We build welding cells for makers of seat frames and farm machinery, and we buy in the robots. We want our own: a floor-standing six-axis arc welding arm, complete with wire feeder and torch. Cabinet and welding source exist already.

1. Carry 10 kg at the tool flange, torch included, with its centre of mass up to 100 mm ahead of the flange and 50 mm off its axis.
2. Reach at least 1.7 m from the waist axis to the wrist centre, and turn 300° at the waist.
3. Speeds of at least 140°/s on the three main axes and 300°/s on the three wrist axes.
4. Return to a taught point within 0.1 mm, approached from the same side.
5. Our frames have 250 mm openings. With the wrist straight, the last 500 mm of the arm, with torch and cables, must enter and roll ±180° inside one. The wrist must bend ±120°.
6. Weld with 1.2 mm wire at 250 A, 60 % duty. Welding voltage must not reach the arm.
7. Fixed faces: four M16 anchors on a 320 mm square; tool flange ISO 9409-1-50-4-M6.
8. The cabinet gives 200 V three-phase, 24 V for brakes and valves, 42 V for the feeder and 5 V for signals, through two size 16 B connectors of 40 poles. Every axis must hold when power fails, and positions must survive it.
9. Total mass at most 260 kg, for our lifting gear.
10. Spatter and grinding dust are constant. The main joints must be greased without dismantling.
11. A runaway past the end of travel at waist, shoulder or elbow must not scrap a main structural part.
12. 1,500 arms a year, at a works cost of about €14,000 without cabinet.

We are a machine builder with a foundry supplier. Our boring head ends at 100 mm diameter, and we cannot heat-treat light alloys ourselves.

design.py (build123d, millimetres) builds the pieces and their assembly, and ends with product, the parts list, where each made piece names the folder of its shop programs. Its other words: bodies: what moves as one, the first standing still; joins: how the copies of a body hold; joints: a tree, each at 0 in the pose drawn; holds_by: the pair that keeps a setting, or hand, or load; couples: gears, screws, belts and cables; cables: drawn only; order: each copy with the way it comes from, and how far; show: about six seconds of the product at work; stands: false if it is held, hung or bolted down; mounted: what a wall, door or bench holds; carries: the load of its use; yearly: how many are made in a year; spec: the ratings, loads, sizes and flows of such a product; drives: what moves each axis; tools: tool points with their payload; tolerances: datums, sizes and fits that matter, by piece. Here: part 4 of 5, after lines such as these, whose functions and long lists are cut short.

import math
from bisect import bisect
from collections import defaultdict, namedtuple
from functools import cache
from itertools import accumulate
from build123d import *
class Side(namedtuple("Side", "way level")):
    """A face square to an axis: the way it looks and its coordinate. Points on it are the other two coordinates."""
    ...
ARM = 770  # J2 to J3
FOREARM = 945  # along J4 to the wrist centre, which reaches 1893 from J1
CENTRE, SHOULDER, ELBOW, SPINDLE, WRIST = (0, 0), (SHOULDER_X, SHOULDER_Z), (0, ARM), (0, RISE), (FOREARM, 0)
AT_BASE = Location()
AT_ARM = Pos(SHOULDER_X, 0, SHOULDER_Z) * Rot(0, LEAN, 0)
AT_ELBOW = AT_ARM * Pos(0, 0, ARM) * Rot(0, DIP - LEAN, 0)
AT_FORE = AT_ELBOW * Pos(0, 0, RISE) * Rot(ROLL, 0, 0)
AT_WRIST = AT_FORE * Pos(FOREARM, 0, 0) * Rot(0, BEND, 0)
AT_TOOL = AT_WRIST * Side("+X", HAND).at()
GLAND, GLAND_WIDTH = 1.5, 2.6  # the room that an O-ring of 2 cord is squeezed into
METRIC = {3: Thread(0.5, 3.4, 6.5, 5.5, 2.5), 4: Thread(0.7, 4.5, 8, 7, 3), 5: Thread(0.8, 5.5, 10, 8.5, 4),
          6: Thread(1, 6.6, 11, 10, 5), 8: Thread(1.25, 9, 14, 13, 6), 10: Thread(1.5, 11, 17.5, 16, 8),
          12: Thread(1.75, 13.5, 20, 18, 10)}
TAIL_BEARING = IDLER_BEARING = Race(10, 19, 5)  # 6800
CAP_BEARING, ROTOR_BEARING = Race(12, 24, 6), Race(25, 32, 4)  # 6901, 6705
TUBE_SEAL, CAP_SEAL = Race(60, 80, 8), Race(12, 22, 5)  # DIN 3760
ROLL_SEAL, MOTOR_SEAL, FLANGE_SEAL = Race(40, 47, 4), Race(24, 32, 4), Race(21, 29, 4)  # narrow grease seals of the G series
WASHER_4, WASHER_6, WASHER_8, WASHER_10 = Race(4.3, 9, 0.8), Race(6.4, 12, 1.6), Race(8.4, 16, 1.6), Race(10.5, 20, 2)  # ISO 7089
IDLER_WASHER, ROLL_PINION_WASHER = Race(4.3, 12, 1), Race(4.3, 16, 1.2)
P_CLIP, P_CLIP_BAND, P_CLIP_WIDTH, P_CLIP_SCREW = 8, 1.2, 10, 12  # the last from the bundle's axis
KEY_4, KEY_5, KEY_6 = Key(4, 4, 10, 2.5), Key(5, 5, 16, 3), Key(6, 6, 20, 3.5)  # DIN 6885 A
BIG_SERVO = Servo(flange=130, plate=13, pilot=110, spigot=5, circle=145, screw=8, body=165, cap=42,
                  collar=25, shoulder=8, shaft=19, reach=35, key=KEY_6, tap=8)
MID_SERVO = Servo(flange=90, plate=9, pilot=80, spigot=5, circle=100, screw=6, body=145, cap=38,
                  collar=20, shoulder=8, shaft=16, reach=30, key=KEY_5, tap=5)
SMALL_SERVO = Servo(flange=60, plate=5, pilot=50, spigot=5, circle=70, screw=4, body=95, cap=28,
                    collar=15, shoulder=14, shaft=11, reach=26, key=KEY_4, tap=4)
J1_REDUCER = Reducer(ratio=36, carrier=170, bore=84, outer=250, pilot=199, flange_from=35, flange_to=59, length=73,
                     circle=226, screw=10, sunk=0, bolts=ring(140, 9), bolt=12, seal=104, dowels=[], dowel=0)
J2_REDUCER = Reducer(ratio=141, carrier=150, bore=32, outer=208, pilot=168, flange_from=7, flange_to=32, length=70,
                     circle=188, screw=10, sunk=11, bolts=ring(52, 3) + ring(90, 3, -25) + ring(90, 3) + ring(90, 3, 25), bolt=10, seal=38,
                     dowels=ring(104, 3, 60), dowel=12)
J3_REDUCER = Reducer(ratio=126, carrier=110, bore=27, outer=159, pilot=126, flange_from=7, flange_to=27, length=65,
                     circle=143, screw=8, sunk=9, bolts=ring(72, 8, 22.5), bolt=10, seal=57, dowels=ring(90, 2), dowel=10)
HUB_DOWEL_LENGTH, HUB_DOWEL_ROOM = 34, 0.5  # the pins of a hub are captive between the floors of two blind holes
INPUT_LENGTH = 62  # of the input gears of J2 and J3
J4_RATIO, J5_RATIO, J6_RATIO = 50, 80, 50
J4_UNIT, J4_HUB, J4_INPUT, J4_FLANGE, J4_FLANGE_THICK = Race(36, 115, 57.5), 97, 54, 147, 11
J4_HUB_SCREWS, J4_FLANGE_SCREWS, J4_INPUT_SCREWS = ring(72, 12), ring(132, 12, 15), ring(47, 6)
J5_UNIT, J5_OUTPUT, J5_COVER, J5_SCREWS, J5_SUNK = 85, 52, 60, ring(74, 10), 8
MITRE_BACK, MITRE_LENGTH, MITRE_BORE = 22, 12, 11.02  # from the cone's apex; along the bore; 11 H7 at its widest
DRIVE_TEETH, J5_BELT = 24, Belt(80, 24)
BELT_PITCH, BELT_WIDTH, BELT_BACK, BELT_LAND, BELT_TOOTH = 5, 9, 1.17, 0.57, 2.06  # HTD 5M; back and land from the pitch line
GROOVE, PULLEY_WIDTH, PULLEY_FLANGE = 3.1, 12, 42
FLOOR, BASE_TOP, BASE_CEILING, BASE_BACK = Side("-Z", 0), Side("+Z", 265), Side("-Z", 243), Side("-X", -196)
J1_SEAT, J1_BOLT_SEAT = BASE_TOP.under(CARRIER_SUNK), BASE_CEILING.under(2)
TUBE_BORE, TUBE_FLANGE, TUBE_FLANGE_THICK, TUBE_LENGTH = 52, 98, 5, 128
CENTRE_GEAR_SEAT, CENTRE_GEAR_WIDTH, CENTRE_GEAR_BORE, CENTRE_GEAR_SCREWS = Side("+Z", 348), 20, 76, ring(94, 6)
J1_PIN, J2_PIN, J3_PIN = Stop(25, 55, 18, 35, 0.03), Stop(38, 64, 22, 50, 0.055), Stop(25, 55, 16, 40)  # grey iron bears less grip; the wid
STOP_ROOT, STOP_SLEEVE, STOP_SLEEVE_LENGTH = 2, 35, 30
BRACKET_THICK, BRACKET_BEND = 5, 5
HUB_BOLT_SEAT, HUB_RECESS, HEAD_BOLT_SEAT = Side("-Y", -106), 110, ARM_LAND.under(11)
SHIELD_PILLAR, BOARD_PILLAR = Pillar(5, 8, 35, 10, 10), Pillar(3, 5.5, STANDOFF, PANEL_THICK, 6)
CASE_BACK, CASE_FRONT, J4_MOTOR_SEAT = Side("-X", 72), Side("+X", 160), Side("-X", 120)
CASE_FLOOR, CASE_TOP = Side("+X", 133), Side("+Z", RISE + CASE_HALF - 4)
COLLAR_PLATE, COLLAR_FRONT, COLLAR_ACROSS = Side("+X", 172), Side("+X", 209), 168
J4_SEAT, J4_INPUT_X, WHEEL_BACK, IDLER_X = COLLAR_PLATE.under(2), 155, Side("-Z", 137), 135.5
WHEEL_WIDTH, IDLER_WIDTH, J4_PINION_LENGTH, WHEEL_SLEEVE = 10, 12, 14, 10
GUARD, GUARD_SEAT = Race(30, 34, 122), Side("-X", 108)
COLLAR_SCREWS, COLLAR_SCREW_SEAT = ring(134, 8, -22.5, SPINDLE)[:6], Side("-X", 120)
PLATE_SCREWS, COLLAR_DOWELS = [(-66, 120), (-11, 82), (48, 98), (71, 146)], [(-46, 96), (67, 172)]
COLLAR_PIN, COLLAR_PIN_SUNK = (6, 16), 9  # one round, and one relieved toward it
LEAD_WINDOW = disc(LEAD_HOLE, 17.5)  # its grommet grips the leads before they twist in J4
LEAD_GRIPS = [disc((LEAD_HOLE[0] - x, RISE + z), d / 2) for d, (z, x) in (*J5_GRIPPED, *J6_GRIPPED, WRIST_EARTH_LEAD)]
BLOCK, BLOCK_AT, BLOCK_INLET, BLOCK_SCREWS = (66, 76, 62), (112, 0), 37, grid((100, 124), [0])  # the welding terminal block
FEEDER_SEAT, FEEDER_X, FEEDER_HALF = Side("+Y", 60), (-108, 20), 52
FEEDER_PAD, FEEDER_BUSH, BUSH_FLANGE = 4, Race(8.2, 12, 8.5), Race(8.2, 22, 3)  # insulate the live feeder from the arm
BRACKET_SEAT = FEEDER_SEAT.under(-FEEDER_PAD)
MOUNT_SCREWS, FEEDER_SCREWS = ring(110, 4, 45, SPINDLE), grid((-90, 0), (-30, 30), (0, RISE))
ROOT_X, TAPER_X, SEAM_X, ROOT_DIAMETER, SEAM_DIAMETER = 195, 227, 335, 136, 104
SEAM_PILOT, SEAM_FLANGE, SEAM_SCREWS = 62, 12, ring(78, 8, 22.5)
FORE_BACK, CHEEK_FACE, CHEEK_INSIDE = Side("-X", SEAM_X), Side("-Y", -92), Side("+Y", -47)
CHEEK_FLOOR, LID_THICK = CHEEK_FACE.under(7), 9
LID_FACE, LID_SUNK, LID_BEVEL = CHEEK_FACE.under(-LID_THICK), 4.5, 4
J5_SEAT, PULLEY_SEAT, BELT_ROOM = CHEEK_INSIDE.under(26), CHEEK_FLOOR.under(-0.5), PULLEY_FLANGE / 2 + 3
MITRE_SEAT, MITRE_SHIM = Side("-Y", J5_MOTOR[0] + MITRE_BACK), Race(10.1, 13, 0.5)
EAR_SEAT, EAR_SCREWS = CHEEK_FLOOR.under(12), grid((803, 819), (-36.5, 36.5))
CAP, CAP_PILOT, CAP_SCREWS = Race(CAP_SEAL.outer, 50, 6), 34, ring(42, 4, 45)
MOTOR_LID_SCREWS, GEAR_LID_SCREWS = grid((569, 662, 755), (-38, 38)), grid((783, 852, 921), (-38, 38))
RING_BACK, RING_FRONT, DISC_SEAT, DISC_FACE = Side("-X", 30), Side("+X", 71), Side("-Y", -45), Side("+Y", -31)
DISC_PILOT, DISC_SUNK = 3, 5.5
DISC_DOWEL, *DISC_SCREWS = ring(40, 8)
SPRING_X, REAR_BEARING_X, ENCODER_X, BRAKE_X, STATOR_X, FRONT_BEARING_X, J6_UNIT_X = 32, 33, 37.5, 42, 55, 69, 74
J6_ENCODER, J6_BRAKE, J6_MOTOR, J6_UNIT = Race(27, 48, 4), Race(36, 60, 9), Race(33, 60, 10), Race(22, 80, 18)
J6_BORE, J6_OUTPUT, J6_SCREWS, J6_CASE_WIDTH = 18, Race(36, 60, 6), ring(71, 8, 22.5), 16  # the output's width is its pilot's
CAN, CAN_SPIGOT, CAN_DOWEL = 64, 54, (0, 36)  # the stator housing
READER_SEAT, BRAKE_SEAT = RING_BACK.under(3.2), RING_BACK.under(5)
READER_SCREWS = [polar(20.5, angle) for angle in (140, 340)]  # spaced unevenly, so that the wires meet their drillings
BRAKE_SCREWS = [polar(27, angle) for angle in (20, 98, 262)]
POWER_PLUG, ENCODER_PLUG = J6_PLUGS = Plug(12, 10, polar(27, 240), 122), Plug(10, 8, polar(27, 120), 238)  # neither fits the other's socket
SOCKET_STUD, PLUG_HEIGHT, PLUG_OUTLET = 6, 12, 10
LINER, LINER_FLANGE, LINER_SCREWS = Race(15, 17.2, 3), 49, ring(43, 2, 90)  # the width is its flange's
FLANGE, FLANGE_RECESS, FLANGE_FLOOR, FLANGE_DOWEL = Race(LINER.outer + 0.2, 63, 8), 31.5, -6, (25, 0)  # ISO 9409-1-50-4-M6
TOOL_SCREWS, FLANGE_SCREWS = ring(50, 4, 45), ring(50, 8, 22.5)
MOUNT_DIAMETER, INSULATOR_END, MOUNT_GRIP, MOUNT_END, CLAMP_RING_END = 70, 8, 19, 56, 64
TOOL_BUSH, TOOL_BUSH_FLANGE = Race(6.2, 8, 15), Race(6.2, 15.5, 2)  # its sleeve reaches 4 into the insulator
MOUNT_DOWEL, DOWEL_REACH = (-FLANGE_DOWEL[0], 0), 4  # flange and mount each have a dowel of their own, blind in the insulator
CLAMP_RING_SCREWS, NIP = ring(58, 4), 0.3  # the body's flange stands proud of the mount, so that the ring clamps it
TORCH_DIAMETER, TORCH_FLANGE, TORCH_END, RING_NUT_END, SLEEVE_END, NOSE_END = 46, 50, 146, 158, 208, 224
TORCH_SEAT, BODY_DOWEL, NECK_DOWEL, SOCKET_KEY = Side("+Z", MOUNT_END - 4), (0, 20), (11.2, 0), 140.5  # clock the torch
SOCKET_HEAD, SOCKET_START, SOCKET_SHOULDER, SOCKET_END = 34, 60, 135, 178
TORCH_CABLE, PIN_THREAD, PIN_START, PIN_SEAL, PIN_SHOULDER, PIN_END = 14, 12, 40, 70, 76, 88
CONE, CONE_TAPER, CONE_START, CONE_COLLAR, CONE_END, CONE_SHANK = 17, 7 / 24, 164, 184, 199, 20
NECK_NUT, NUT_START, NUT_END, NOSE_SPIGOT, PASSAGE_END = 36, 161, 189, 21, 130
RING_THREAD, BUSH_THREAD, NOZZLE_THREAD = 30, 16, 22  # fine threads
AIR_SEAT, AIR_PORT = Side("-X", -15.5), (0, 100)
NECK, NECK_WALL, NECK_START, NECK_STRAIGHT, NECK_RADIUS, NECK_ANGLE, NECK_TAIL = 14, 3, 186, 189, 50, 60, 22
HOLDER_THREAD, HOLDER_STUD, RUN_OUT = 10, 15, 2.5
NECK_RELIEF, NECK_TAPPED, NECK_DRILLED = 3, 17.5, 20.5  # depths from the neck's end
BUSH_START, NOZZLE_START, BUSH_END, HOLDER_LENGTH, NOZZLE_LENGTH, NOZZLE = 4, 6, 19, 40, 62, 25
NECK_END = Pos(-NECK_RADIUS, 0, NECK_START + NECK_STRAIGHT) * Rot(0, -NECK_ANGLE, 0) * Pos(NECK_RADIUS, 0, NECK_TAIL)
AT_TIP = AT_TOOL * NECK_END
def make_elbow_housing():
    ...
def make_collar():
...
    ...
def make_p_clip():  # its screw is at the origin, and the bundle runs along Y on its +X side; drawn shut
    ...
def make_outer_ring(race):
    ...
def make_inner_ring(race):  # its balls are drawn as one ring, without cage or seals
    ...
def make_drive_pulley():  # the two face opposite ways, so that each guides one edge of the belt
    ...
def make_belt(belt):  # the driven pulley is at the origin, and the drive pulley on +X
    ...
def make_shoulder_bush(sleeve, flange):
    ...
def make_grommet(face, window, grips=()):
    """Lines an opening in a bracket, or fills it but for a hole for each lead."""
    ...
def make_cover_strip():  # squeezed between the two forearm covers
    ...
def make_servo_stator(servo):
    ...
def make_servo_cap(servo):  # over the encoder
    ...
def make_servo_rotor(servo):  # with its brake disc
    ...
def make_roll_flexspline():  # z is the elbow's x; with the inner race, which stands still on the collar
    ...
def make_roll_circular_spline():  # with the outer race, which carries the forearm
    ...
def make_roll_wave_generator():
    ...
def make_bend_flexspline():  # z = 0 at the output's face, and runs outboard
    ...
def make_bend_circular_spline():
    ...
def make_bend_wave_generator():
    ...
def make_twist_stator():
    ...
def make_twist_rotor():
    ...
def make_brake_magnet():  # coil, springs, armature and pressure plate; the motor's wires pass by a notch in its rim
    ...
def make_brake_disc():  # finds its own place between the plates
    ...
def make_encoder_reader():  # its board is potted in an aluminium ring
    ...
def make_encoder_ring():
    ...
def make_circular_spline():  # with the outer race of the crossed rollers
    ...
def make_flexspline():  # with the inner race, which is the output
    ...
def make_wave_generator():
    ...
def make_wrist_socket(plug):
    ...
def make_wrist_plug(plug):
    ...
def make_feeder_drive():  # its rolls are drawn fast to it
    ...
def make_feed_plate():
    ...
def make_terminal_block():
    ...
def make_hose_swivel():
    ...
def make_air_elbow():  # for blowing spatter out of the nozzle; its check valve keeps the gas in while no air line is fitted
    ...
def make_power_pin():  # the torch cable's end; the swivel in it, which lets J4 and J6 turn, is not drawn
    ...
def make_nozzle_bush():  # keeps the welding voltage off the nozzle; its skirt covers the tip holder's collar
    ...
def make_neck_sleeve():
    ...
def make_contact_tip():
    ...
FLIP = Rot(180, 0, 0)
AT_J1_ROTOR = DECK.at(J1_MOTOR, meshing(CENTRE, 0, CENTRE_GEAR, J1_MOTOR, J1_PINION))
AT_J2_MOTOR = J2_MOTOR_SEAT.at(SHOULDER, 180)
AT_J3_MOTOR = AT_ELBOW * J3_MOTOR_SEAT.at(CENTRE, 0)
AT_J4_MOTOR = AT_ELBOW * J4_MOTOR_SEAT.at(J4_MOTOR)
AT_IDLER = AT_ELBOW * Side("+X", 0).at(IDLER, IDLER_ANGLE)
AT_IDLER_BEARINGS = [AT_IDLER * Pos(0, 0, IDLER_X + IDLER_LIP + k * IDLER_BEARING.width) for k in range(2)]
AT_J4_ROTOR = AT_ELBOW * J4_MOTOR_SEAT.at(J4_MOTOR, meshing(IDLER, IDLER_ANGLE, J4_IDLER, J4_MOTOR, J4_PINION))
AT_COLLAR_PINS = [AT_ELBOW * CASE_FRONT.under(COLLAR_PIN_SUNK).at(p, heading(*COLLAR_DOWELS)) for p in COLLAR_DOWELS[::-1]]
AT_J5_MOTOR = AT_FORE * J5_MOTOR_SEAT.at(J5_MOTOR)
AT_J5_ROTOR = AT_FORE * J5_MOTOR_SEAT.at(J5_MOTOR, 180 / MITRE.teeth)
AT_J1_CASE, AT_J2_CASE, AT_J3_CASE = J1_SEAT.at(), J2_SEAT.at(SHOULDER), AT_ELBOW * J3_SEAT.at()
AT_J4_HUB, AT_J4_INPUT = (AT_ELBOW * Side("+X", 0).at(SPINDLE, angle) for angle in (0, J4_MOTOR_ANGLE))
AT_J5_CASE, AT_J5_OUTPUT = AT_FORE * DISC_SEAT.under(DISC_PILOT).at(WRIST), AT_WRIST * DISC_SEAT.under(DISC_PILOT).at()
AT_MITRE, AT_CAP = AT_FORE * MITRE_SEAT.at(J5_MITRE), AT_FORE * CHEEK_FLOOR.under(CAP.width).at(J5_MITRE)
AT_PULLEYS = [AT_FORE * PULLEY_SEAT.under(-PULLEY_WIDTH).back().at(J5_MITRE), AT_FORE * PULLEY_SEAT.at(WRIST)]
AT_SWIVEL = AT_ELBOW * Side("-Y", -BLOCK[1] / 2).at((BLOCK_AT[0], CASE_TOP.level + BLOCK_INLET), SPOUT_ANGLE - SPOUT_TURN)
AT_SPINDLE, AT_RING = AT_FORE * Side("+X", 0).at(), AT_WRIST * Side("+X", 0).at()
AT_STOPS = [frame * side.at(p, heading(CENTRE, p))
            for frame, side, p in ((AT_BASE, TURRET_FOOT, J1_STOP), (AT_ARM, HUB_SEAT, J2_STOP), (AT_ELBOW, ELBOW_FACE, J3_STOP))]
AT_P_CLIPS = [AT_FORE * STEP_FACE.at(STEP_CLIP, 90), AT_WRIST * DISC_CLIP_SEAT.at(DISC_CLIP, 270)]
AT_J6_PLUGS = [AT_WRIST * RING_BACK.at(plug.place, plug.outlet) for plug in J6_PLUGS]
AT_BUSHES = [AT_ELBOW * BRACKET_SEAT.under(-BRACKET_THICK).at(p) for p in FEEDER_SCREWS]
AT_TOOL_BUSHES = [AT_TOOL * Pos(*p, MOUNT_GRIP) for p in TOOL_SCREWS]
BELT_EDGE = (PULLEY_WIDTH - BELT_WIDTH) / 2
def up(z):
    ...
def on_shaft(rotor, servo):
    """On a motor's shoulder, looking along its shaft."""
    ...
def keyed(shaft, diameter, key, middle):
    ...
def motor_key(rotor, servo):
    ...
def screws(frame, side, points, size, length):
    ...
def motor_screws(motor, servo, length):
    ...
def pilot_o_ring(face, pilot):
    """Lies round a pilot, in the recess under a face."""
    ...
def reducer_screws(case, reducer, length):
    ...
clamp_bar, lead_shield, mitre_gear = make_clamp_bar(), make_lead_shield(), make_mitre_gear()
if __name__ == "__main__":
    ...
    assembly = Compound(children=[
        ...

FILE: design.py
        on_shaft(AT_J3_MOTOR, MID_SERVO) * up(INPUT_LENGTH) * make_screw(5, 50),  # J3 input screw-1
        AT_J3_CASE * up(J3_REDUCER.flange_to + 5) * make_o_ring(J3_REDUCER.pilot),  # J3 case O-ring-1
        *reducer_screws(AT_J3_CASE, J3_REDUCER, 25),  # J3 case screw
        *[AT_ARM * up(ARM) * HEAD_BOLT_SEAT.at(p) * make_ring(WASHER_10) for p in J3_REDUCER.bolts],  # Head washer
        *screws(AT_ARM * up(ARM), HEAD_BOLT_SEAT.under(-WASHER_10.width), J3_REDUCER.bolts, 10, 60),  # J3 carrier screw
        AT_ELBOW * make_elbow_housing(),  # Elbow housing-1
        AT_J3_MOTOR * make_servo_stator(MID_SERVO),  # Elbow motor stator-1
        AT_J3_MOTOR * make_servo_cap(MID_SERVO),  # Elbow motor encoder-1
        AT_J3_MOTOR * make_servo_rotor(MID_SERVO),  # Elbow motor rotor-1
        pilot_o_ring(AT_J3_MOTOR, MID_SERVO.pilot),  # Elbow motor O-ring-1
        motor_key(AT_J3_MOTOR, MID_SERVO),  # Elbow motor key-1
        *motor_screws(AT_J3_MOTOR, MID_SERVO, 20),  # Elbow motor screw

        *[motor * make_servo_stator(SMALL_SERVO) for motor in (AT_J4_MOTOR, AT_J5_MOTOR)],  # Wrist motor stator
        *[motor * make_servo_cap(SMALL_SERVO) for motor in (AT_J4_MOTOR, AT_J5_MOTOR)],  # Wrist motor encoder
        *[rotor * make_servo_rotor(SMALL_SERVO) for rotor in (AT_J4_ROTOR, AT_J5_ROTOR)],  # Wrist motor rotor
        *[pilot_o_ring(motor, SMALL_SERVO.pilot) for motor in (AT_J4_MOTOR, AT_J5_MOTOR)],  # Wrist motor O-ring
        *motor_screws(AT_J4_MOTOR, SMALL_SERVO, 12),  # Roll motor screw
        *motor_screws(AT_J5_MOTOR, SMALL_SERVO, 12),  # Bend motor screw
        *[motor_key(rotor, SMALL_SERVO) for rotor in (AT_J4_ROTOR, AT_J5_ROTOR)],  # Gear key
        keyed(AT_MITRE, SMALL_SERVO.shaft, KEY_4, (MITRE_LENGTH - 1) / 2),  # Gear key
        *[keyed(pulley, SMALL_SERVO.shaft, KEY_4, PULLEY_WIDTH / 2) for pulley in AT_PULLEYS],  # Gear key
        *[pulley * make_drive_pulley() for pulley in AT_PULLEYS],  # Drive pulley
        *[pulley * Side("+Y", SMALL_SERVO.shaft / 2 + 6).at((0, PULLEY_WIDTH / 2)) * make_set_screw(4) for pulley in AT_PULLEYS],  # Pulley screw
        on_shaft(AT_J4_ROTOR, SMALL_SERVO) * make_roll_pinion(),  # Roll pinion-1
        on_shaft(AT_J4_ROTOR, SMALL_SERVO) * up(J4_PINION_LENGTH) * make_ring(ROLL_PINION_WASHER),  # Roll pinion washer-1
        on_shaft(AT_J4_ROTOR, SMALL_SERVO) * up(J4_PINION_LENGTH + ROLL_PINION_WASHER.width) * make_screw(4, 12),  # Roll pinion screw-1
        AT_IDLER * make_idler_stud(),  # Idler stud-1
        AT_IDLER * up(IDLER_X) * make_idler_gear(),  # Idler gear-1
        *[place * make_outer_ring(IDLER_BEARING) for place in AT_IDLER_BEARINGS],  # Idler bearing outer ring
        *[place * make_inner_ring(IDLER_BEARING) for place in AT_IDLER_BEARINGS],  # Idler bearing inner ring
        AT_IDLER * up(IDLER_X + IDLER_WIDTH) * make_ring(IDLER_WASHER),  # Idler washer-1
        AT_IDLER * up(IDLER_X + IDLER_WIDTH + IDLER_WASHER.width) * make_screw(4, 8),  # Idler screw-1
        AT_J4_INPUT * make_roll_gear(),  # Roll gear-1
        *screws(AT_J4_INPUT, WHEEL_BACK, J4_INPUT_SCREWS, 3, 25),  # Roll gear screw
        AT_ELBOW * CASE_FLOOR.back().at(SPINDLE) * make_lip_seal(ROLL_SEAL),  # Roll seal-1
        AT_ELBOW * GUARD_SEAT.back().at(SPINDLE) * make_guard_tube(),  # Guard tube-1
        AT_ELBOW * make_collar(),  # Collar-1
        AT_COLLAR_PINS[0] * make_dowel(*COLLAR_PIN),  # Collar dowel-1
        AT_COLLAR_PINS[1] * make_diamond_pin(*COLLAR_PIN, COLLAR_PIN_SUNK),  # Collar diamond pin-1
        *screws(AT_ELBOW, COLLAR_PLATE, PLATE_SCREWS, 5, 25),  # Collar screw
        *screws(AT_ELBOW, COLLAR_SCREW_SEAT, COLLAR_SCREWS, 6, 50),  # Long collar screw
        AT_J4_HUB * make_roll_flexspline(),  # J4 flexspline-1
        AT_SPINDLE * make_roll_circular_spline(),  # J4 circular spline-1
        AT_J4_INPUT * make_roll_wave_generator(),  # J4 wave generator-1
        *screws(AT_J4_HUB, Side("-Z", CASE_FRONT.level), J4_HUB_SCREWS, 5, 20),  # J4 reducer screw
        *screws(AT_SPINDLE, Side("-Z", ROOT_X - J4_FLANGE_THICK), J4_FLANGE_SCREWS, 5, 20),  # J4 reducer screw

        AT_SPINDLE * make_forearm_root(),  # Forearm root-1
        *screws(AT_SPINDLE, Side("-Z", SEAM_X - SEAM_FLANGE), SEAM_SCREWS, 6, 25),  # Root screw
        AT_FORE * make_forearm(),  # Forearm-1
        AT_FORE * make_mitre_box(),  # Mitre box-1
        *[AT_FORE * CHEEK_FLOOR.at(p) * make_ring(WASHER_4) for p in EAR_SCREWS],  # Slot washer
        *screws(AT_FORE, CHEEK_FLOOR.under(-WASHER_4.width), EAR_SCREWS, 4, 20),  # Mitre box screw
        on_shaft(AT_J5_ROTOR, SMALL_SERVO) * mitre_gear,  # Mitre gear-1
        AT_MITRE * mitre_gear,  # Mitre gear-2
        AT_MITRE * make_mitre_shaft(),  # Mitre shaft-1
        AT_MITRE * FLIP * make_ring(MITRE_SHIM),  # Mitre shim-1
        AT_MITRE * FLIP * up(MITRE_SHIM.width) * make_outer_ring(TAIL_BEARING),  # Tail bearing outer ring-1
        AT_MITRE * FLIP * up(MITRE_SHIM.width) * make_inner_ring(TAIL_BEARING),  # Tail bearing inner ring-1
        AT_CAP * FLIP * make_outer_ring(CAP_BEARING),  # Cap bearing outer ring-1
        AT_CAP * FLIP * make_inner_ring(CAP_BEARING),  # Cap bearing inner ring-1
        AT_CAP * make_mitre_cap(),  # Mitre cap-1
        AT_CAP * up(CAP.width - CAP_SEAL.width) * make_lip_seal(CAP_SEAL),  # Cap seal-1
        *screws(AT_CAP, Side("+Z", CAP.width - 3.5), CAP_SCREWS, 3, 8),  # Mitre cap screw
        AT_FORE * PULLEY_SEAT.under(-BELT_EDGE).at(WRIST, 180) * make_belt(J5_BELT),  # Bend belt-1
        AT_J5_CASE * make_bend_circular_spline(),  # J5 circular spline-1
        AT_J5_OUTPUT * make_bend_flexspline(),  # J5 flexspline-1
        AT_J5_CASE * make_bend_wave_generator(),  # J5 wave generator-1

        *screws(AT_FORE * Pos(FOREARM, 0, 0), CHEEK_INSIDE.under(J5_SUNK), J5_SCREWS, 4, 25),  # J5 reducer screw
        AT_FORE * make_gear_cover(),  # Gear cover-1
        AT_FORE * make_motor_cover(),  # Motor cover-1
        AT_FORE * make_cover_strip(),  # Cover strip-1
        *screws(AT_FORE, LID_FACE.under(LID_SUNK), MOTOR_LID_SCREWS + GEAR_LID_SCREWS, 4, 12),  # Cover screw

        AT_WRIST * make_wrist_body(),  # Wrist body-1
        AT_WRIST * DISC_SEAT.under(DISC_PILOT + 4.8).at(DISC_DOWEL) * make_dowel(4, 10),  # Small dowel-1
        *screws(AT_WRIST, DISC_FACE.under(DISC_SUNK), DISC_SCREWS, 5, 12),  # Wrist screw
        AT_RING * make_rotor_shaft(),  # Rotor shaft-1
        *[AT_RING * up(x) * make_outer_ring(ROTOR_BEARING) for x in (REAR_BEARING_X, FRONT_BEARING_X)],  # Rotor bearing outer ring
        *[AT_RING * up(x) * make_inner_ring(ROTOR_BEARING) for x in (REAR_BEARING_X, FRONT_BEARING_X)],  # Rotor bearing inner ring
        AT_RING * up(SPRING_X) * make_wave_washer(),  # Wave washer-1
        AT_RING * make_stator_housing(),  # Stator housing-1
        AT_WRIST * RING_FRONT.under(7.3).at(CAN_DOWEL) * make_dowel(3, 10),  # Stator dowel-1
        AT_RING * up(J6_UNIT_X + MOTOR_SEAL.width) * FLIP * make_lip_seal(MOTOR_SEAL),  # J6 inner seal-1
        pilot_o_ring(AT_RING * up(J6_UNIT_X) * FLIP, CAN_SPIGOT),  # J6 case O-ring-1
        AT_TOOL * up(-FLANGE.width - J6_OUTPUT.width) * make_lip_seal(FLANGE_SEAL),  # Flange seal-1
        pilot_o_ring(AT_TOOL * up(-FLANGE.width), J6_OUTPUT.bore),  # Flange O-ring-1
        *screws(AT_WRIST, READER_SEAT, READER_SCREWS, 3, 8),  # Reader screw
        *screws(AT_WRIST, BRAKE_SEAT, BRAKE_SCREWS, 3, 12),  # Brake screw
        AT_RING * up(ENCODER_X) * make_encoder_reader(),  # J6 encoder reader-1
        AT_RING * up(ENCODER_X) * make_encoder_ring(),  # J6 encoder ring-1
        AT_RING * up(BRAKE_X) * make_brake_magnet(),  # J6 brake magnet-1
        AT_RING * up(BRAKE_X) * make_brake_disc(),  # J6 brake disc-1
        AT_RING * up(STATOR_X) * make_twist_stator(),  # J6 motor stator-1
        AT_RING * up(STATOR_X) * make_twist_rotor(),  # J6 motor rotor-1
        AT_RING * up(J6_UNIT_X) * make_circular_spline(),  # J6 circular spline-1
        AT_RING * up(J6_UNIT_X) * make_flexspline(),  # J6 flexspline-1
        AT_RING * up(J6_UNIT_X) * make_wave_generator(),  # J6 wave generator-1
        *screws(AT_RING, Side("+Z", J6_UNIT_X + J6_CASE_WIDTH - 3.5), J6_SCREWS, 3, 25),  # J6 reducer screw
        AT_TOOL * make_tool_flange(),  # Tool flange-1
        *screws(AT_TOOL, Side("+Z", -3.5), FLANGE_SCREWS, 3, 10),  # Flange screw
        AT_RING * make_cable_liner(),  # Cable liner-1
        *screws(AT_WRIST, RING_BACK.under(-LINER.width), LINER_SCREWS, 3, 8),  # Liner screw
        AT_J6_PLUGS[0] * make_wrist_socket(POWER_PLUG),  # J6 socket-1
        AT_J6_PLUGS[0] * make_wrist_plug(POWER_PLUG),  # J6 plug-1
        AT_J6_PLUGS[1] * make_wrist_socket(ENCODER_PLUG),  # J6 encoder socket-1
        AT_J6_PLUGS[1] * make_wrist_plug(ENCODER_PLUG),  # J6 encoder plug-1
        *[clip * make_p_clip() for clip in AT_P_CLIPS],  # Lead clip
        *[clip * up(2 * P_CLIP_BAND) * make_ring(WASHER_4) for clip in AT_P_CLIPS],  # Lead clip washer
        *[clip * up(2 * P_CLIP_BAND + WASHER_4.width) * make_screw(4, 10) for clip in AT_P_CLIPS],  # Lead clip screw

        AT_TOOL * Side("-Z", DOWEL_REACH).at(FLANGE_DOWEL) * make_dowel(6, 10),  # Tool dowel-1
        AT_TOOL * Side("+Z", INSULATOR_END - DOWEL_REACH).at(MOUNT_DOWEL) * make_dowel(6, 10),  # Tool dowel-2
        AT_TOOL * make_insulator(),  # Insulator-1
        AT_TOOL * make_torch_mount(),  # Torch mount-1
        *[bush * make_shoulder_bush(TOOL_BUSH, TOOL_BUSH_FLANGE) for bush in AT_TOOL_BUSHES],  # Tool bush
        *[bush * up(TOOL_BUSH_FLANGE.width) * make_ring(WASHER_6) for bush in AT_TOOL_BUSHES],  # Tool washer
        *[bush * up(TOOL_BUSH_FLANGE.width + WASHER_6.width) * make_screw(6, 30) for bush in AT_TOOL_BUSHES],  # Tool screw
        AT_TOOL * make_torch_body(),  # Torch body-1
        AT_TOOL * make_clamp_ring(),  # Clamp ring-1
        *screws(AT_TOOL, Side("+Z", CLAMP_RING_END - 4), CLAMP_RING_SCREWS, 4, 12),  # Clamp ring screw
        AT_TOOL * AIR_SEAT.at(AIR_PORT, 180) * make_air_elbow(),  # Air elbow-1
        AT_TOOL * make_neck_socket(),  # Neck socket-1
        keyed(AT_TOOL, RING_THREAD, KEY_4, SOCKET_KEY),  # Socket key-1
        AT_TOOL * TORCH_SEAT.under(5).at(BODY_DOWEL) * make_dowel(3, 10),  # Torch dowel-1
        AT_TOOL * Side("+Z", SOCKET_END - 6.5).at(NECK_DOWEL) * make_dowel(3, 10),  # Torch dowel-2
        AT_TOOL * make_power_pin(),  # Power pin-1
        AT_TOOL * up(PIN_SEAL) * make_o_ring(TORCH_CABLE),  # Power pin O-ring-1
        AT_TOOL * make_ring_nut(),  # Ring nut-1
        AT_TOOL * make_nose_sleeve(),  # Nose sleeve-1
        AT_TOOL * make_neck_nut(),  # Neck nut-1
        AT_TOOL * make_torch_neck(),  # Torch neck-1
        AT_TOOL * make_neck_cone(),  # Neck cone-1
        AT_TOOL * make_nose_ring(),  # Nose ring-1
        AT_TOOL * make_neck_sleeve(),  # Neck sleeve-1
        AT_TOOL * up(CONE_START + 1 - GLAND) * make_o_ring(NECK - NECK_WALL),  # Neck O-ring-1
        AT_TIP * make_tip_holder(),  # Tip holder-1
        AT_TIP * up(HOLDER_LENGTH) * make_contact_tip(),  # Contact tip-1
        AT_TIP * make_nozzle_bush(),  # Nozzle bush-1
        AT_TIP * make_gas_nozzle(),  # Gas nozzle-1

        AT_ELBOW * make_feeder_bracket(),  # Feeder bracket-1
        AT_ELBOW * make_grommet(BRACKET_SEAT.back(), LEAD_WINDOW, LEAD_GRIPS),  # Lead grommet-1
        *screws(AT_ELBOW, CASE_BACK.under(-BRACKET_THICK), MOUNT_SCREWS, 8, 20),  # Feeder bracket screw
        AT_ELBOW * make_feeder_drive(),  # Feeder drive-1
        AT_ELBOW * make_feed_plate(),  # Feed plate-1
        AT_ELBOW * make_feeder_pad(),  # Feeder pad-1
        *[bush * make_shoulder_bush(FEEDER_BUSH, BUSH_FLANGE) for bush in AT_BUSHES],  # Feeder bush
        *[bush * up(BUSH_FLANGE.width) * make_ring(WASHER_8) for bush in AT_BUSHES],  # Feeder washer
        *[bush * up(BUSH_FLANGE.width + WASHER_8.width) * make_screw(8, 25) for bush in AT_BUSHES],  # Feeder screw
        AT_ELBOW * make_terminal_block(),  # Terminal block-1
        AT_SWIVEL * make_hose_swivel(),  # Hose swivel-1
        *screws(AT_ELBOW, CASE_TOP.under(-50), BLOCK_SCREWS, 6, 60),  # Terminal block screw
    ])


# ================================================================ the product
YELLOW, BLACK = "#ecd10e paint", "black paint"
IRON, CAST_ALUMINIUM, BAR_ALUMINIUM = "cast iron", "aluminium A356-T6", "aluminium 6061-T6"
GEAR_STEEL, SHAFT_STEEL, SHEET_STEEL, LAMINATE = "case-hardening steel 16MnCr5", "alloy steel 42CrMo4", "mild steel S235", "phenolic laminate"
MADE = {
    "Base": (IRON, YELLOW), "Turret": (IRON, YELLOW), "Upper arm": (CAST_ALUMINIUM, YELLOW),
    "Elbow housing": (CAST_ALUMINIUM, YELLOW), "Collar": (CAST_ALUMINIUM, YELLOW), "Forearm root": (CAST_ALUMINIUM, YELLOW),
    "Forearm": (CAST_ALUMINIUM, YELLOW), "Wrist body": (CAST_ALUMINIUM, YELLOW),
    "Gear cover": (BAR_ALUMINIUM, YELLOW), "Motor cover": (BAR_ALUMINIUM, YELLOW), "Lead bracket": (SHEET_STEEL, YELLOW),
    "Connector panel": (SHEET_STEEL, YELLOW), "Harness bracket": (SHEET_STEEL, YELLOW), "Cable cover": (SHEET_STEEL, YELLOW),
    "Clamp bar": (SHEET_STEEL, BLACK), "Feeder bracket": (SHEET_STEEL, BLACK), "Backup board": ("FR4", "green"),
    "Cable tube": ("steel C45", "steel"), "Stop block": ("ductile iron", YELLOW), "Stop pin": (SHAFT_STEEL, "blackened steel"),
    "Mitre shaft": (SHAFT_STEEL, "steel"), "Rotor shaft": (SHAFT_STEEL, "steel"), "Tool flange": ("steel C45", "blackened steel"),
    "Centre gear": (GEAR_STEEL, "steel"), "Waist pinion": (GEAR_STEEL, "steel"), "Waist bracket": (SHEET_STEEL, BLACK),
    **dict.fromkeys(("Guard tube", "Mitre box", "Mitre cap", "Clamp ring", "Nose ring"), (BAR_ALUMINIUM, "aluminium")),
    **dict.fromkeys(("Insulator", "Torch body", "Nose sleeve", "Feeder pad"), (LAMINATE, "black plastic")),
    **dict.fromkeys(("Neck socket", "Neck cone", "Neck nut", "Tip holder"), ("brass C360", "brass")),
    **dict.fromkeys(("Cable liner", "Tube bush"), ("acetal (POM)", "black plastic")),
    "Torch mount": (BAR_ALUMINIUM, "black anodised"), "Ring nut": (LAMINATE, "light grey plastic"),
    "Torch neck": ("brass C260", "brass"), "Gas nozzle": ("copper", "nickel"),
    **dict.fromkeys(("Roll gear", "Idler gear", "Roll pinion"), (GEAR_STEEL, "steel")), "Idler stud": (SHAFT_STEEL, "steel"),
    **dict.fromkeys(("Shoulder stop pin", "Elbow stop pin"), (SHAFT_STEEL, "blackened steel")),
    "Stator housing": (BAR_ALUMINIUM, "black anodised"), "Lead shield": (SHEET_STEEL, YELLOW)}
SCREWS = {
    "Stop block screw": "M10x25", "Panel screw": "M6x16", "Socket screw": "M4x8", "Board screw": "M3x6", "J1 case screw": "M10x40",
    "J1 carrier screw": "M12x35", "Centre gear screw": "M6x20", "Main motor screw": "M8x25", "Pinion screw": "M8x20",
    "Bracket screw": "M8x16", "Saddle screw": "M5x8", "J2 input screw": "M8x50", "J2 case screw": "M10x30", "J2 carrier screw": "M10x55",
    "Cable cover screw": "M5x10", "Clamp bar screw": "M5x16", "Hose clamp screw": "M6x50", "J3 input screw": "M5x50",
    "J3 case screw": "M8x25", "J3 carrier screw": "M10x60", "Elbow motor screw": "M6x20", "Roll motor screw": "M4x12",
    "Bend motor screw": "M4x12", "Collar screw": "M5x25", "Long collar screw": "M6x50", "J4 reducer screw": "M5x20",
    "Roll gear screw": "M3x25", "Root screw": "M6x25", "Roll pinion screw": "M4x12", "Mitre box screw": "M4x20", "Mitre cap screw": "M3x8",
    "J5 reducer screw": "M4x25", "Cover screw": "M4x12", "Wrist screw": "M5x12", "J6 reducer screw": "M3x25", "Flange screw": "M3x10",
    "Liner screw": "M3x8", "Tool screw": "M6x30", "Clamp ring screw": "M4x12", "Feeder bracket screw": "M8x20", "Feeder screw": "M8x25",
    "Terminal block screw": "M6x60", "Earth screw": "M4x6", "Waist bracket screw": "M6x16", "Idler screw": "M4x8", "Reader screw": "M3x8",
    "Brake screw": "M3x12", "Lead clip screw": "M4x10", "Shield screw": "M5x10"}
PAINTED_OVER = ("J3 carrier screw", "Cable cover screw", "Cover screw", "Collar screw")


def threads(side, points, size, length, male=False, pitch=None):
    return [{"male": male, "d": size, "pitch": pitch or METRIC[size].pitch,
             "from": list(side.point(p)), "to": list(side.under(length).point(p))} for p in points]


def stud(size, length, pitch=None):
    return threads(Side("+Z", 0), [CENTRE], size, length, True, pitch)


def pillar_threads(pillar):
    return stud(pillar.size, pillar.stud) + threads(Side("+Z", pillar.height), [CENTRE], pillar.size, pillar.socket)


def axial(size, pitch, mouth, end, male=False, frame=Location()):
    """A thread about a piece's own axis."""
    return [{"male": male, "d": size, "pitch": pitch, "from": list((frame * up(mouth)).position), "to": list((frame * up(end)).position)}]


def bought(name, finish, grams, material="steel", tapped_holes=()):
    return {"bought": name, "finish": finish, "grams": grams, "material": material, "threads": list(tapped_holes)}


def servo_pieces(name, rating, servo, grams):
    unit = f"AC servo motor {servo.flange} flange, 200 V, {rating}, with shaft seal, thermal protector, holding brake and absolute encoder"
    shaft_end = threads(Side("-Z", -servo.reach), [CENTRE], servo.tap, 20)
    return {f"{name} stator": bought(unit, BLACK, 0.68 * grams), f"{name} rotor": bought(unit, "steel", 0.28 * grams, tapped_holes=shaft_end),
            f"{name} encoder": bought(unit, "#c0182a plastic", 0.04 * grams, "PBT-GF30"), f"{name} O-ring": o_ring(servo.pilot + 3)}


def o_ring(pilot):
    return bought(f"O-ring {pilot - 3} x 2, NBR 70", "black rubber", round(pilot / 80, 1), "rubber NBR")


def reducer_pieces(joint, rating, reducer, grams, input_grams, input_holes=()):
    unit = f"cycloidal reducer {reducer.outer}, {reducer.ratio} to 1, {rating}, with main bearings, seal and input gear"
    return {f"{joint} reducer case": bought(unit, "blackened steel", 0.42 * grams),
            f"{joint} reducer carrier": bought(unit, "blackened steel", 0.58 * grams, tapped_holes=threads(FLOOR, reducer.bolts, reducer.bolt, 23)),
            f"{joint} reducer input": bought(unit, "steel", input_grams, tapped_holes=input_holes),
            f"{joint} case O-ring": o_ring(reducer.pilot), f"{joint} carrier O-ring": o_ring(reducer.seal - 1)}


def bearing_pieces(name, number, race, grams):
    unit = f"ball bearing {number}, {race.bore} x {race.outer} x {race.width}"
    return {f"{name} {which} ring": bought(unit, "ground steel", grams / 2, "bearing steel") for which in ("outer", "inner")}


def diamond_pin(diameter, length, grams):
    return bought(f"diamond locating pin {diameter} x {length}, hardened and ground, shank p6, relieved end f7", "ground steel", grams)


def lip_seal(race, grams):
    return bought(f"shaft seal {race.bore} x {race.outer} x {race.width}, DIN 3760 A", "black rubber", grams, "rubber NBR")


def grease_seal(race, grams):
    return bought(f"narrow shaft seal G {race.bore} x {race.outer} x {race.width}, one lip, no spring", "black rubber", grams, "rubber NBR")


def stop_sleeve(stop, grams):
    return bought(f"urethane bumper sleeve {STOP_SLEEVE} x {stop.stem - 1} x {STOP_SLEEVE_LENGTH}, 90 Shore A", "#4a1410 plastic", grams, "TPU")


def connector_pieces(name, plug, rating):
    unit = f"keyed push-pull connector, {plug.d} across, sealed, {rating}, elbow plug with strain relief"
    return {f"{name} socket": bought(unit, "nickel", plug.d - 4, "brass", stud(plug.thread, SOCKET_STUD)),
            f"{name} plug": bought(unit, BLACK, plug.d - 3, "brass")}


def timing_belt(belt):
    length = belt.teeth * BELT_PITCH
    name = f"timing belt round-tooth {BELT_PITCH} mm, {BELT_WIDTH} wide, endless, {length} long, {belt.teeth} teeth"
    return {**bought(name, "black rubber", round(0.03 * length), "rubber"), "flexible": True}


J4_PART = f"strain wave reducer, sealed hollow unit 32, {J4_RATIO} to 1, 76 N m, 216 peak, with crossed roller bearing for 580 N m"
J5_PART = f"strain wave reducer, sealed flat unit 25 with input shaft, {J5_RATIO} to 1, 44 N m, 96 peak, with crossed roller bearing for 130 N m"
TERMINAL_BOX = "welding terminal box, 400 A, with 24 V gas valve and rotary hose inlet"
FEEDER = "four-roll wire feeder, 42 V 100 W, for 0.8 to 1.6 wire"
J6_PARTS = {"motor": "frameless torque motor 60 x 10, bore 33, 200 V, 0.5 N m, for 4400 rpm", "encoder": "hollow absolute magnetic encoder 48, bore 27",
            "brake": "hollow spring-applied brake 0.5 N m, 24 V, 60 x 9, with floating disc",
            "reducer": f"strain wave reducer, flat hollow unit 17, {J6_RATIO} to 1, 11 N m, with sealed crossed roller bearing for 12.5 N m at least"}
PIECES = {
    **{name: {"folder": name.lower().replace(" ", "_"), "material": material, "finish": finish} for name, (material, finish) in MADE.items()},
    **{name: {"bought": f"ISO4762 {size}", "finish": YELLOW if name in PAINTED_OVER else "blackened steel"} for name, size in SCREWS.items()},
    **servo_pieces("Main motor", "2.5 kW, 10 N m, for 4000 rpm, brake 10.8 N m at least", BIG_SERVO, 10500),
    **servo_pieces("Elbow motor", "1.2 kW, 4 N m, for 4000 rpm, brake 3.8 N m at least", MID_SERVO, 4600),
    **servo_pieces("Wrist motor", "400 W, 1 N m, 6000 rpm at most", SMALL_SERVO, 1600),
    **reducer_pieces("J1", "hollow, 980 N m, 880 N m of tilt at least", J1_REDUCER, 19500, 1900,
                     threads(CENTRE_GEAR_SEAT.under(J1_SEAT.level), CENTRE_GEAR_SCREWS, 6, 12)),
    **reducer_pieces("J2", "1000 N m, 870 N m of tilt at least", J2_REDUCER, 13900, 220),
    **reducer_pieces("J3", "412 N m, 350 N m of tilt at least", J3_REDUCER, 6300, 150),
    "J4 circular spline": bought(J4_PART, "blackened steel", 2560),
    "J4 flexspline": bought(J4_PART, "steel", 1200, tapped_holes=threads(Side("-Z", J4_SEAT.level), J4_HUB_SCREWS, 5, 11.5)),
    "J4 wave generator": bought(J4_PART, "steel", 600, tapped_holes=threads(Side("-Z", J4_INPUT_X), J4_INPUT_SCREWS, 3, 8.5)),
    "J5 circular spline": bought(J5_PART, "blackened steel", 750), "J5 wave generator": bought(J5_PART, "steel", 170),
    "J5 flexspline": bought(J5_PART, "steel", 300, tapped_holes=threads(FLOOR, DISC_SCREWS, 5, 8)),
    **bearing_pieces("Tail bearing", 6800, TAIL_BEARING, 5.5), **bearing_pieces("Cap bearing", 6901, CAP_BEARING, 11),
    **bearing_pieces("Rotor bearing", "6705-2RS", ROTOR_BEARING, 7), **bearing_pieces("Idler bearing", 6800, IDLER_BEARING, 5.5),
    "Tube seal": lip_seal(TUBE_SEAL, 28), "Cap seal": lip_seal(CAP_SEAL, 2),
    "Roll seal": grease_seal(ROLL_SEAL, 2.5), "J6 inner seal": grease_seal(MOTOR_SEAL, 1.7), "Flange seal": grease_seal(FLANGE_SEAL, 1.3),
    "J6 case O-ring": o_ring(CAN_SPIGOT + 3), "Flange O-ring": o_ring(J6_OUTPUT.bore + 3),
    "Wave washer": {**bought("wave spring washer for a bearing of 32, 28.5 x 31.7 x 0.4, four waves, 1.7 free, 60 N at 1 high",
                             "steel", 0.5, "spring steel"), "flexible": True},
    "Bend belt": timing_belt(J5_BELT),
    "Drive pulley": bought(f"timing pulley round-tooth 5 mm, {DRIVE_TEETH} teeth, one flange, no hub, bore 11 with keyway", "aluminium", 30, "aluminium",
                           threads(Side("+Y", 17), [(0, PULLEY_WIDTH / 2)], 4, 12)),
    "Mitre shim": bought("shim ring 10 x 13 x 0.5, chosen to set the mesh", "steel", 0.2),
    "Mitre gear": bought("mitre gear, module 1.5, 20 teeth, hardened, bore 11 with keyway", "blackened steel", 32),
    **{name: bought(f"parallel key DIN 6885 A {key.width} x {key.height} x {key.length}", "steel", round(math.prod(key[:3]) / 135, 1))
       for name, key in (("Gear key", KEY_4), ("Elbow motor key", KEY_5), ("Main motor key", KEY_6), ("Socket key", KEY_4))},
    "Collar dowel": {"bought": "ISO2338 6x16"}, "Small dowel": {"bought": "ISO2338 4x10"}, "Tool dowel": {"bought": "ISO2338 6x10"},
    "Torch dowel": {"bought": "ISO2338 3x10"}, "Stator dowel": {"bought": "ISO2338 3x10"}, "Stop block dowel": {"bought": "ISO2338 12x32"},
    "J2 dowel": diamond_pin(J2_REDUCER.dowel, HUB_DOWEL_LENGTH, 25), "J3 dowel": diamond_pin(J3_REDUCER.dowel, HUB_DOWEL_LENGTH, 17),
    "Collar diamond pin": diamond_pin(*COLLAR_PIN, 3),
    **{name: {"bought": "ISO4026 M6x6", "finish": "blackened steel"} for name in ("Grease plug", "Blanking screw")},
    "Pulley screw": {"bought": "ISO4026 M4x6"}, "Slot washer": {"bought": "ISO7089 M4"}, "Feeder washer": {"bought": "ISO7089 M8"},
    "Lead clip washer": {"bought": "ISO7089 M4"}, "Tool washer": {"bought": "ISO7089 M6"},
    "Lead clip": bought("nylon P-clip 8 mm, 10 wide, M4, black", "black plastic", 0.75, "PA6"),
    "Neck O-ring": o_ring(NECK - NECK_WALL), "Power pin O-ring": o_ring(TORCH_CABLE),
    "Power pin": bought("swivel end of a through-arm MIG torch cable, 14 pin with M12 stud, 400 A", "brass", 42, "brass",
                        axial(PIN_THREAD, METRIC[PIN_THREAD].pitch, PIN_SHOULDER, PIN_END, True)),
    "Neck sleeve": {**bought("silicone-coated glass sleeving, bore 14, 260 C", "#b4b7ba plastic", 15, "silicone rubber"), "flexible": True},
    "Nozzle bush": bought("MIG nozzle insulator, glass-bonded mica, 500 C", "#d8d4c8 plastic", 12, "ceramic"),
    **connector_pieces("J6", POWER_PLUG, "key A, 5 poles and earth, 250 V 4 A"),
    **connector_pieces("J6 encoder", ENCODER_PLUG, "key B, 8 poles, 30 V 1 A"),
    "Tool bush": bought("insulating shoulder bush for an M6 screw", "black plastic", 0.9, "PPS-GF40"),
    "Feeder bush": bought("insulating shoulder bush for an M8 screw", "black plastic", 2, "PA6-GF30"),
    "Cover strip": bought("self-adhesive rubber strip 5 x 2", "black rubber", 1, "rubber EPDM"),
    "Earth lug": bought("crimp ring lug with lock washer teeth, for 4 screw and 4 mm2", "tin", 2, "brass"),
    "Waist cable clamp": bought("slit rubber cable clamp grommet for a 60 hole in a 5 panel, punched to order", "black rubber", 26, "rubber EPDM"),
    "Harness grommet": bought("rubber grommet strip for a 5 panel, 283 long", "black rubber", 11, "rubber EPDM"),
    "Turret cable clamp": bought("slit rubber cable clamp grommet for a 56 x 24 slot in a 5 panel, punched to order", "black rubber", 12, "rubber EPDM"),
    "Lead grommet": bought("slit strain relief grommet for five leads, for a 35 hole in a 5 panel", "black rubber", 10, "rubber EPDM"),
    "Grease nipple": bought("short cone grease nipple, M6", "zinc steel", 3.1, tapped_holes=stud(6, 5.5)),
    "Pinion washer": bought("large washer ISO 7093, M8", "zinc steel", 6),
    "Idler washer": bought("large washer ISO 7093, M4", "zinc steel", 0.8), "Roll pinion washer": bought("penny washer M4, 16 x 1.2", "zinc steel", 1.8),
    "Hub washer": bought("small hardened washer ISO 7092, M10, 300 HV", "blackened steel", 2.1),
    "Head washer": bought("hardened washer ISO 7089, M10, 300 HV", YELLOW, 3.6),
    "Stop sleeve": stop_sleeve(J1_PIN, 25), "Shoulder stop sleeve": stop_sleeve(J2_PIN, 21), "Elbow stop sleeve": stop_sleeve(J3_PIN, 27),
    "Grease inlet": bought("bulkhead grease nipple for 6 tube", "zinc steel", 15, tapped_holes=stud(10, 22, 1)),
    "Grease inlet nut": bought("thin nut M10 x 1", "zinc steel", 3, tapped_holes=threads(FLOOR, [CENTRE], 10, 6, pitch=1)),
    "Grease fitting": bought("straight grease line fitting M6 for 6 tube", "brass", 9, "brass", stud(6, TUBE_FLANGE_THICK)),
    "Saddle": bought("two-hole pipe saddle 34", YELLOW, 48), "Hose clamp": bought("pipe clamp DIN 3015-1, group 5, 34", "black plastic", 50, "PP"),
    "Cable socket": bought("rectangular connector, bulkhead housing 16 B with keyed crimp insert, 40 poles and earth, 500 V 16 A",
                           "grey paint", 210, "aluminium"),
    "Battery box": bought("battery box with lid and four 1.5 V D cells", "black plastic", 680, "ABS"),
    "Welding socket": bought("insulated welding current panel socket 35-50, 400 A", "black plastic", 90, "brass", stud(24, 22, 1.5)),
    "Welding socket nut": bought("thin nut M24 x 1.5", "brass", 17, "brass", threads(FLOOR, [CENTRE], 24, 6, pitch=1.5)),
    "Gas inlet": bought("bulkhead push-in fitting for 6 tube", "nickel", 30, "brass", stud(14, 22, 1)),
    "Gas inlet nut": bought("thin nut M14 x 1", "nickel", 8, "brass", threads(FLOOR, [CENTRE], 14, 6, pitch=1)),
    "Standoff": bought("brass board pillar M3 x 10 with stud", "brass", 2.2, "brass", pillar_threads(BOARD_PILLAR)),
    "Shield pillar": bought("hexagon steel pillar M5 x 35 with stud", YELLOW, 15, tapped_holes=pillar_threads(SHIELD_PILLAR)),
    "J6 motor stator": bought(J6_PARTS["motor"], "copper", 120), "J6 motor rotor": bought(J6_PARTS["motor"], "nickel", 50),
    "J6 brake magnet": bought(J6_PARTS["brake"], "zinc steel", 95, tapped_holes=threads(FLOOR, BRAKE_SCREWS, 3, J6_BRAKE.width)),
    "J6 encoder reader": bought(J6_PARTS["encoder"], "aluminium", 9, "aluminium", threads(FLOOR, READER_SCREWS, 3, J6_ENCODER.width)),
    "J6 brake disc": bought(J6_PARTS["brake"], "blackened steel", 8), "J6 encoder ring": bought(J6_PARTS["encoder"], "nickel", 7),
    "J6 circular spline": bought(J6_PARTS["reducer"], "blackened steel", 230), "J6 wave generator": bought(J6_PARTS["reducer"], "steel", 60),
    "J6 flexspline": bought(J6_PARTS["reducer"], "steel", 140, tapped_holes=threads(Side("+Z", J6_UNIT.width), FLANGE_SCREWS, 3, 7)),
    "Air elbow": bought("long push-in elbow M6 for 6 tube, with check valve, seal and insulating body", "light grey plastic", 14, "brass", stud(6, 8)),
    "Contact tip": bought("MIG contact tip M6 x 28 for 1.2 wire", "copper", 9, "copper", stud(6, 8)),
    "Feeder drive": bought(FEEDER, BLACK, 2650, tapped_holes=threads(FEEDER_SEAT, FEEDER_SCREWS, 8, 15)),
    "Feed plate": bought(FEEDER, "aluminium", 700, "aluminium"),
    "Terminal block": bought(TERMINAL_BOX, "black plastic", 600, "PA6-GF30"), "Hose swivel": bought(TERMINAL_BOX, "black plastic", 180, "PA6-GF30")}
PIECES["Neck socket"]["threads"] = axial(RING_THREAD, 1.5, SOCKET_END, TORCH_END - 2, True)
PIECES["Ring nut"]["threads"] = axial(RING_THREAD, 1.5, RING_NUT_END, TORCH_END)
PIECES["Neck nut"]["threads"] = axial(RING_THREAD, 1.5, NUT_START, SOCKET_END + 0.5)
PIECES["Torch neck"]["threads"] = axial(HOLDER_THREAD, 1.5, -NECK_RELIEF, -NECK_TAPPED, frame=NECK_END)
PIECES["Tip holder"]["threads"] = axial(HOLDER_THREAD, 1.5, -HOLDER_STUD, -RUN_OUT, True) + axial(BUSH_THREAD, 1, BUSH_END, BUSH_START + 1.5, True)
PIECES["Nozzle bush"]["threads"] = axial(BUSH_THREAD, 1, BUSH_END, BUSH_START + RUN_OUT) + axial(NOZZLE_THREAD, 1, BUSH_END, NOZZLE_START + 1.5, True)
PIECES["Gas nozzle"]["threads"] = axial(NOZZLE_THREAD, 1, NOZZLE_START, BUSH_END + RUN_OUT - 1)

# ---------------------------------------------------------------- order of assembly; each step also says which body takes the copies
# Screws and set screws go in with thread locker, and nipples and plugs with sealant; neither is listed as a join
# Collar, roll gear, mitre cap and forearm covers are bedded on liquid gasket, which is not drawn
# The gear rooms of J1 to J4 are filled with grease until it comes out at their plugs, J1 from under its reducer to above its gears.
# The mitre box and the J6 unit are packed before cap and flange go on; the J4 and J5 units come greased and sealed, and the belt runs dry.
# The harness is laid in before the clamp, saddles and covers that hold it; it has no step of its own
BODIES, JOINS = defaultdict(list), []


def toward(frame, way):
    return list(Plane(frame * Side(way, 0).at()).z_dir)


def copies(name, last, first=1):
    return [f"{name}-{k}" for k in range(first, last + 1)]


def put(names, bodies, way=None, travel=60, join=None):
    """One step. bodies: one for all the copies, or one for each; join: (kind, to what)."""
    names = [names] if isinstance(names, str) else names
    for name, body in zip(names, [bodies] * len(names) if isinstance(bodies, str) else bodies):
        BODIES[body].append(name)
        if join:
            JOINS.append([name, join[1], join[0]])
    return [{"put": names, **({"from": way, "travel": travel} if way else {})}]

def aside(name, way, travel, *parts):
    """Steps done on the bench, and the step that brings their result."""
    return [{"group": name, "steps": sum(parts, [])}, {"put": ["@" + name], "from": way, "travel": travel}]


def bearing(name, housing, shaft, way, number=1, tight="inner"):
    """housing and shaft are (copy, body). Only the ring that turns is tight, so that no pressing goes through the balls."""
    JOINS.append([f"{name} {tight} ring-{number}", (shaft if tight == "inner" else housing)[0], "press"])
    return put([f"{name} {which} ring-{number}" for which in ("outer", "inner")], [housing[1], shaft[1]], way)


def motor(name, number, link, rotor_body, key, rotor_place):
    parts = [f"{name} {part}-{number}" for part in ("stator", "encoder", "rotor")]
    return (put(parts, [link, link, rotor_body]) + put(f"{name} O-ring-{number}", link, toward(rotor_place, "-Z"))
            + put(key, rotor_body, toward(rotor_place, "+X"), 80))


def reducer(joint, bodies, way):
    return put([f"{joint} reducer {part}-1" for part in ("case", "carrier", "input")], bodies) + put(f"{joint} case O-ring-1", bodies[0], way)


def wave_unit(joint, bodies, way=None):
    return put([f"{joint} {part}-1" for part in ("circular spline", "flexspline", "wave generator")], bodies, way)


def stop(name, place, link):
    pin, way = f"{name} pin-1", toward(place, "+Z")
    return put(pin, link[1], way, 80, ("press", link[0])) + put(f"{name} sleeve-1", link[1], way, join=("press", pin))


def over_the_bend(step, along="Torch neck-1"):
    """Threaded onto the torch's neck from its front end."""
    return [{**step[0], "along": along}]


def drive_pulley(number, body):
    place = AT_PULLEYS[number - 1]
    return put(f"Drive pulley-{number}", body, OUTBOARD) + put(f"Pulley screw-{number}", body, toward(place, "+Y"))


ABOVE, BELOW, FRONT, REAR, LEFT, RIGHT = (toward(AT_BASE, way) for way in ("+Z", "-Z", "+X", "-X", "+Y", "-Y"))
AHEAD, ASTERN, INBOARD, OUTBOARD = (toward(AT_FORE, way) for way in ("+X", "-X", "+Y", "-Y"))
TOOL_WAY, CABLE_WAY, TIP_WAY = toward(AT_TOOL, "+Z"), toward(AT_TOOL, "-Z"), toward(AT_TIP, "+Z")

BASE_STEPS = [
    put("Base-1", "base"), aside("cable tube", ABOVE, 60, put("Cable tube-1", "base", join=("glue", "Base-1")), put("Grease fitting-1", "base", BELOW)),
    put("J1 carrier O-ring-1", "base", ABOVE, 160), put(copies("Stop block dowel", 2), "base", ABOVE, join=("press", "Base-1")),
    put("Stop block-1", "base", ABOVE), put(copies("Stop block screw", 4), "base", ABOVE),
    aside("turret", ABOVE, 200, put("Turret-1", "turret"), put("Tube bush-1", "turret", BELOW, 100, ("press", "Turret-1")),
          put("Tube seal-1", "turret", BELOW, 80, ("press", "Turret-1")), stop("Stop", AT_STOPS[0], ("Turret-1", "turret")),
          aside("waist reducer", BELOW, 80, reducer("J1", ["turret", "base", "centre gear"], ABOVE),
                put("Centre gear-1", "centre gear", ABOVE), put(copies("Centre gear screw", 6), "centre gear", ABOVE)),
          put(copies("J1 case screw", 12), "turret", BELOW, 90)),
    put(copies("J1 carrier screw", 9), "base", BELOW, 290),
    aside("waist motor", ABOVE, 320, motor("Main motor", 1, "turret", "J1 rotor", "Main motor key-1", AT_J1_ROTOR),
          put("Waist pinion-1", "J1 rotor", BELOW), put("Pinion washer-1", "J1 rotor", BELOW), put("Pinion screw-1", "J1 rotor", BELOW)),
    put(copies("Main motor screw", 4), "turret", ABOVE, 280), put("Grease plug-1", "turret", ABOVE, 320),
    put("Earth lug-2", "turret", ABOVE, 320), put("Earth screw-2", "turret", ABOVE, 320),
    aside("harness bracket", RIGHT, 100, put("Harness bracket-1", "turret"),
          put("Harness grommet-1", "turret", LEFT, join=("snap", "Harness bracket-1"))),
    aside("lead bracket", LEFT, 100, put("Lead bracket-1", "turret"),
          put("Turret cable clamp-1", "turret", RIGHT, join=("snap", "Lead bracket-1"))),
    put(copies("Bracket screw", 4), "turret", ABOVE, 320),
    put(copies("Saddle", 2), "turret", ABOVE, 320), put(copies("Saddle screw", 4), "turret", ABOVE, 320)]
SHOULDER_STEPS = [
    aside("shoulder reducer", RIGHT, 200, reducer("J2", ["turret", "upper arm", "J2 rotor"], LEFT)),
    put(copies("J2 case screw", 12), "turret", RIGHT, 150), put("Grease nipple-1", "turret", LEFT, 140),
    aside("shoulder motor", LEFT, 180, motor("Main motor", 2, "turret", "J2 rotor", "Main motor key-2", AT_J2_MOTOR)),
    put(copies("Main motor screw", 8, 5), "turret", LEFT, 240), put("J2 input screw-1", "J2 rotor", RIGHT, 180),
    aside("upper arm", RIGHT, 160, put("Upper arm-1", "upper arm"), stop("Shoulder stop", AT_STOPS[1], ("Upper arm-1", "upper arm")),
          put(copies("J2 dowel", 3) + copies("J3 dowel", 2), "upper arm", LEFT, join=("press", "Upper arm-1")),
          put(["J2 carrier O-ring-1", "J3 carrier O-ring-1"], "upper arm", LEFT)),
    put(copies("Hub washer", 12), "upper arm", RIGHT, 90), put(copies("J2 carrier screw", 12), "upper arm", RIGHT, 140),
    put(copies("Grease plug", 3, 2), "upper arm", RIGHT)]
ELBOW_STEPS = [
    aside("elbow", LEFT, 120, put("Elbow housing-1", "elbow"), stop("Elbow stop", AT_STOPS[2], ("Elbow housing-1", "elbow")),
          aside("elbow reducer", RIGHT, 100, reducer("J3", ["elbow", "upper arm", "J3 rotor"], LEFT)),
          put(copies("J3 case screw", 12), "elbow", RIGHT), put("Grease nipple-2", "elbow", LEFT, 130),
          put("Earth lug-3", "elbow", LEFT, 130), put("Earth screw-3", "elbow", LEFT, 130),
          aside("elbow motor", LEFT, 160, motor("Elbow motor", 1, "elbow", "J3 rotor", "Elbow motor key-1", AT_J3_MOTOR)),
          put(copies("Elbow motor screw", 4), "elbow", LEFT, 210), put("J3 input screw-1", "J3 rotor", RIGHT, 90),
          put(["Collar dowel-1", "Collar diamond pin-1"], "elbow", AHEAD, join=("press", "Elbow housing-1"))),
    put(copies("Head washer", 8), "upper arm", RIGHT), put(copies("J3 carrier screw", 8), "upper arm", RIGHT, 90)]
# with the mitre box slid in, the belt is hooked behind the flange of its pulley and pushed onto the open end of the other;
# the box is then drawn back and the screws in its slots are tightened
MITRE_SHAFT = ("Mitre shaft-1", "mitre shaft")
BEND_DRIVE_STEPS = [
    put("Forearm-1", "forearm"),
    aside("bend reducer", INBOARD, 160, wave_unit("J5", ["forearm", "wrist", "J5 input"]),
          put("Gear key-5", "J5 input", AHEAD), drive_pulley(2, "J5 input")),
    put(copies("J5 reducer screw", 10), "forearm", INBOARD, 140),
    aside("mitre box", OUTBOARD, 90, put("Mitre box-1", "forearm"),
          aside("mitre shaft", OUTBOARD, 70, put(*MITRE_SHAFT), put("Gear key-3", "mitre shaft", AHEAD),
                put("Mitre gear-2", "mitre shaft", INBOARD, join=("press", "Mitre shaft-1")), put("Mitre shim-1", "mitre shaft", INBOARD),
                bearing("Tail bearing", ("Mitre box-1", "forearm"), MITRE_SHAFT, INBOARD),
                bearing("Cap bearing", ("Mitre cap-1", "forearm"), MITRE_SHAFT, OUTBOARD)),
          put("Mitre cap-1", "forearm", OUTBOARD), put(copies("Mitre cap screw", 4), "forearm", OUTBOARD),
          put("Cap seal-1", "forearm", OUTBOARD, join=("press", "Mitre cap-1")), put("Gear key-4", "mitre shaft", AHEAD), drive_pulley(1, "mitre shaft"),
          aside("bend motor", ASTERN, 60, motor("Wrist motor", 2, "forearm", "J5 rotor", "Gear key-2", AT_J5_ROTOR),
                put("Mitre gear-1", "J5 rotor", AHEAD, join=("glue", "Wrist motor rotor-2"))),
          put(copies("Bend motor screw", 4), "forearm", ASTERN, 150)),
    [{**put("Bend belt-1", "forearm")[0], "in_place": "wound"}],
    put(copies("Slot washer", 4), "forearm", OUTBOARD), put(copies("Mitre box screw", 4), "forearm", OUTBOARD),
    aside("gear cover", OUTBOARD, 60, put("Gear cover-1", "forearm"), put("Cover strip-1", "forearm", ASTERN, join=("glue", "Gear cover-1"))),
    put("Motor cover-1", "forearm", OUTBOARD), put(copies("Cover screw", 12), "forearm", OUTBOARD)]
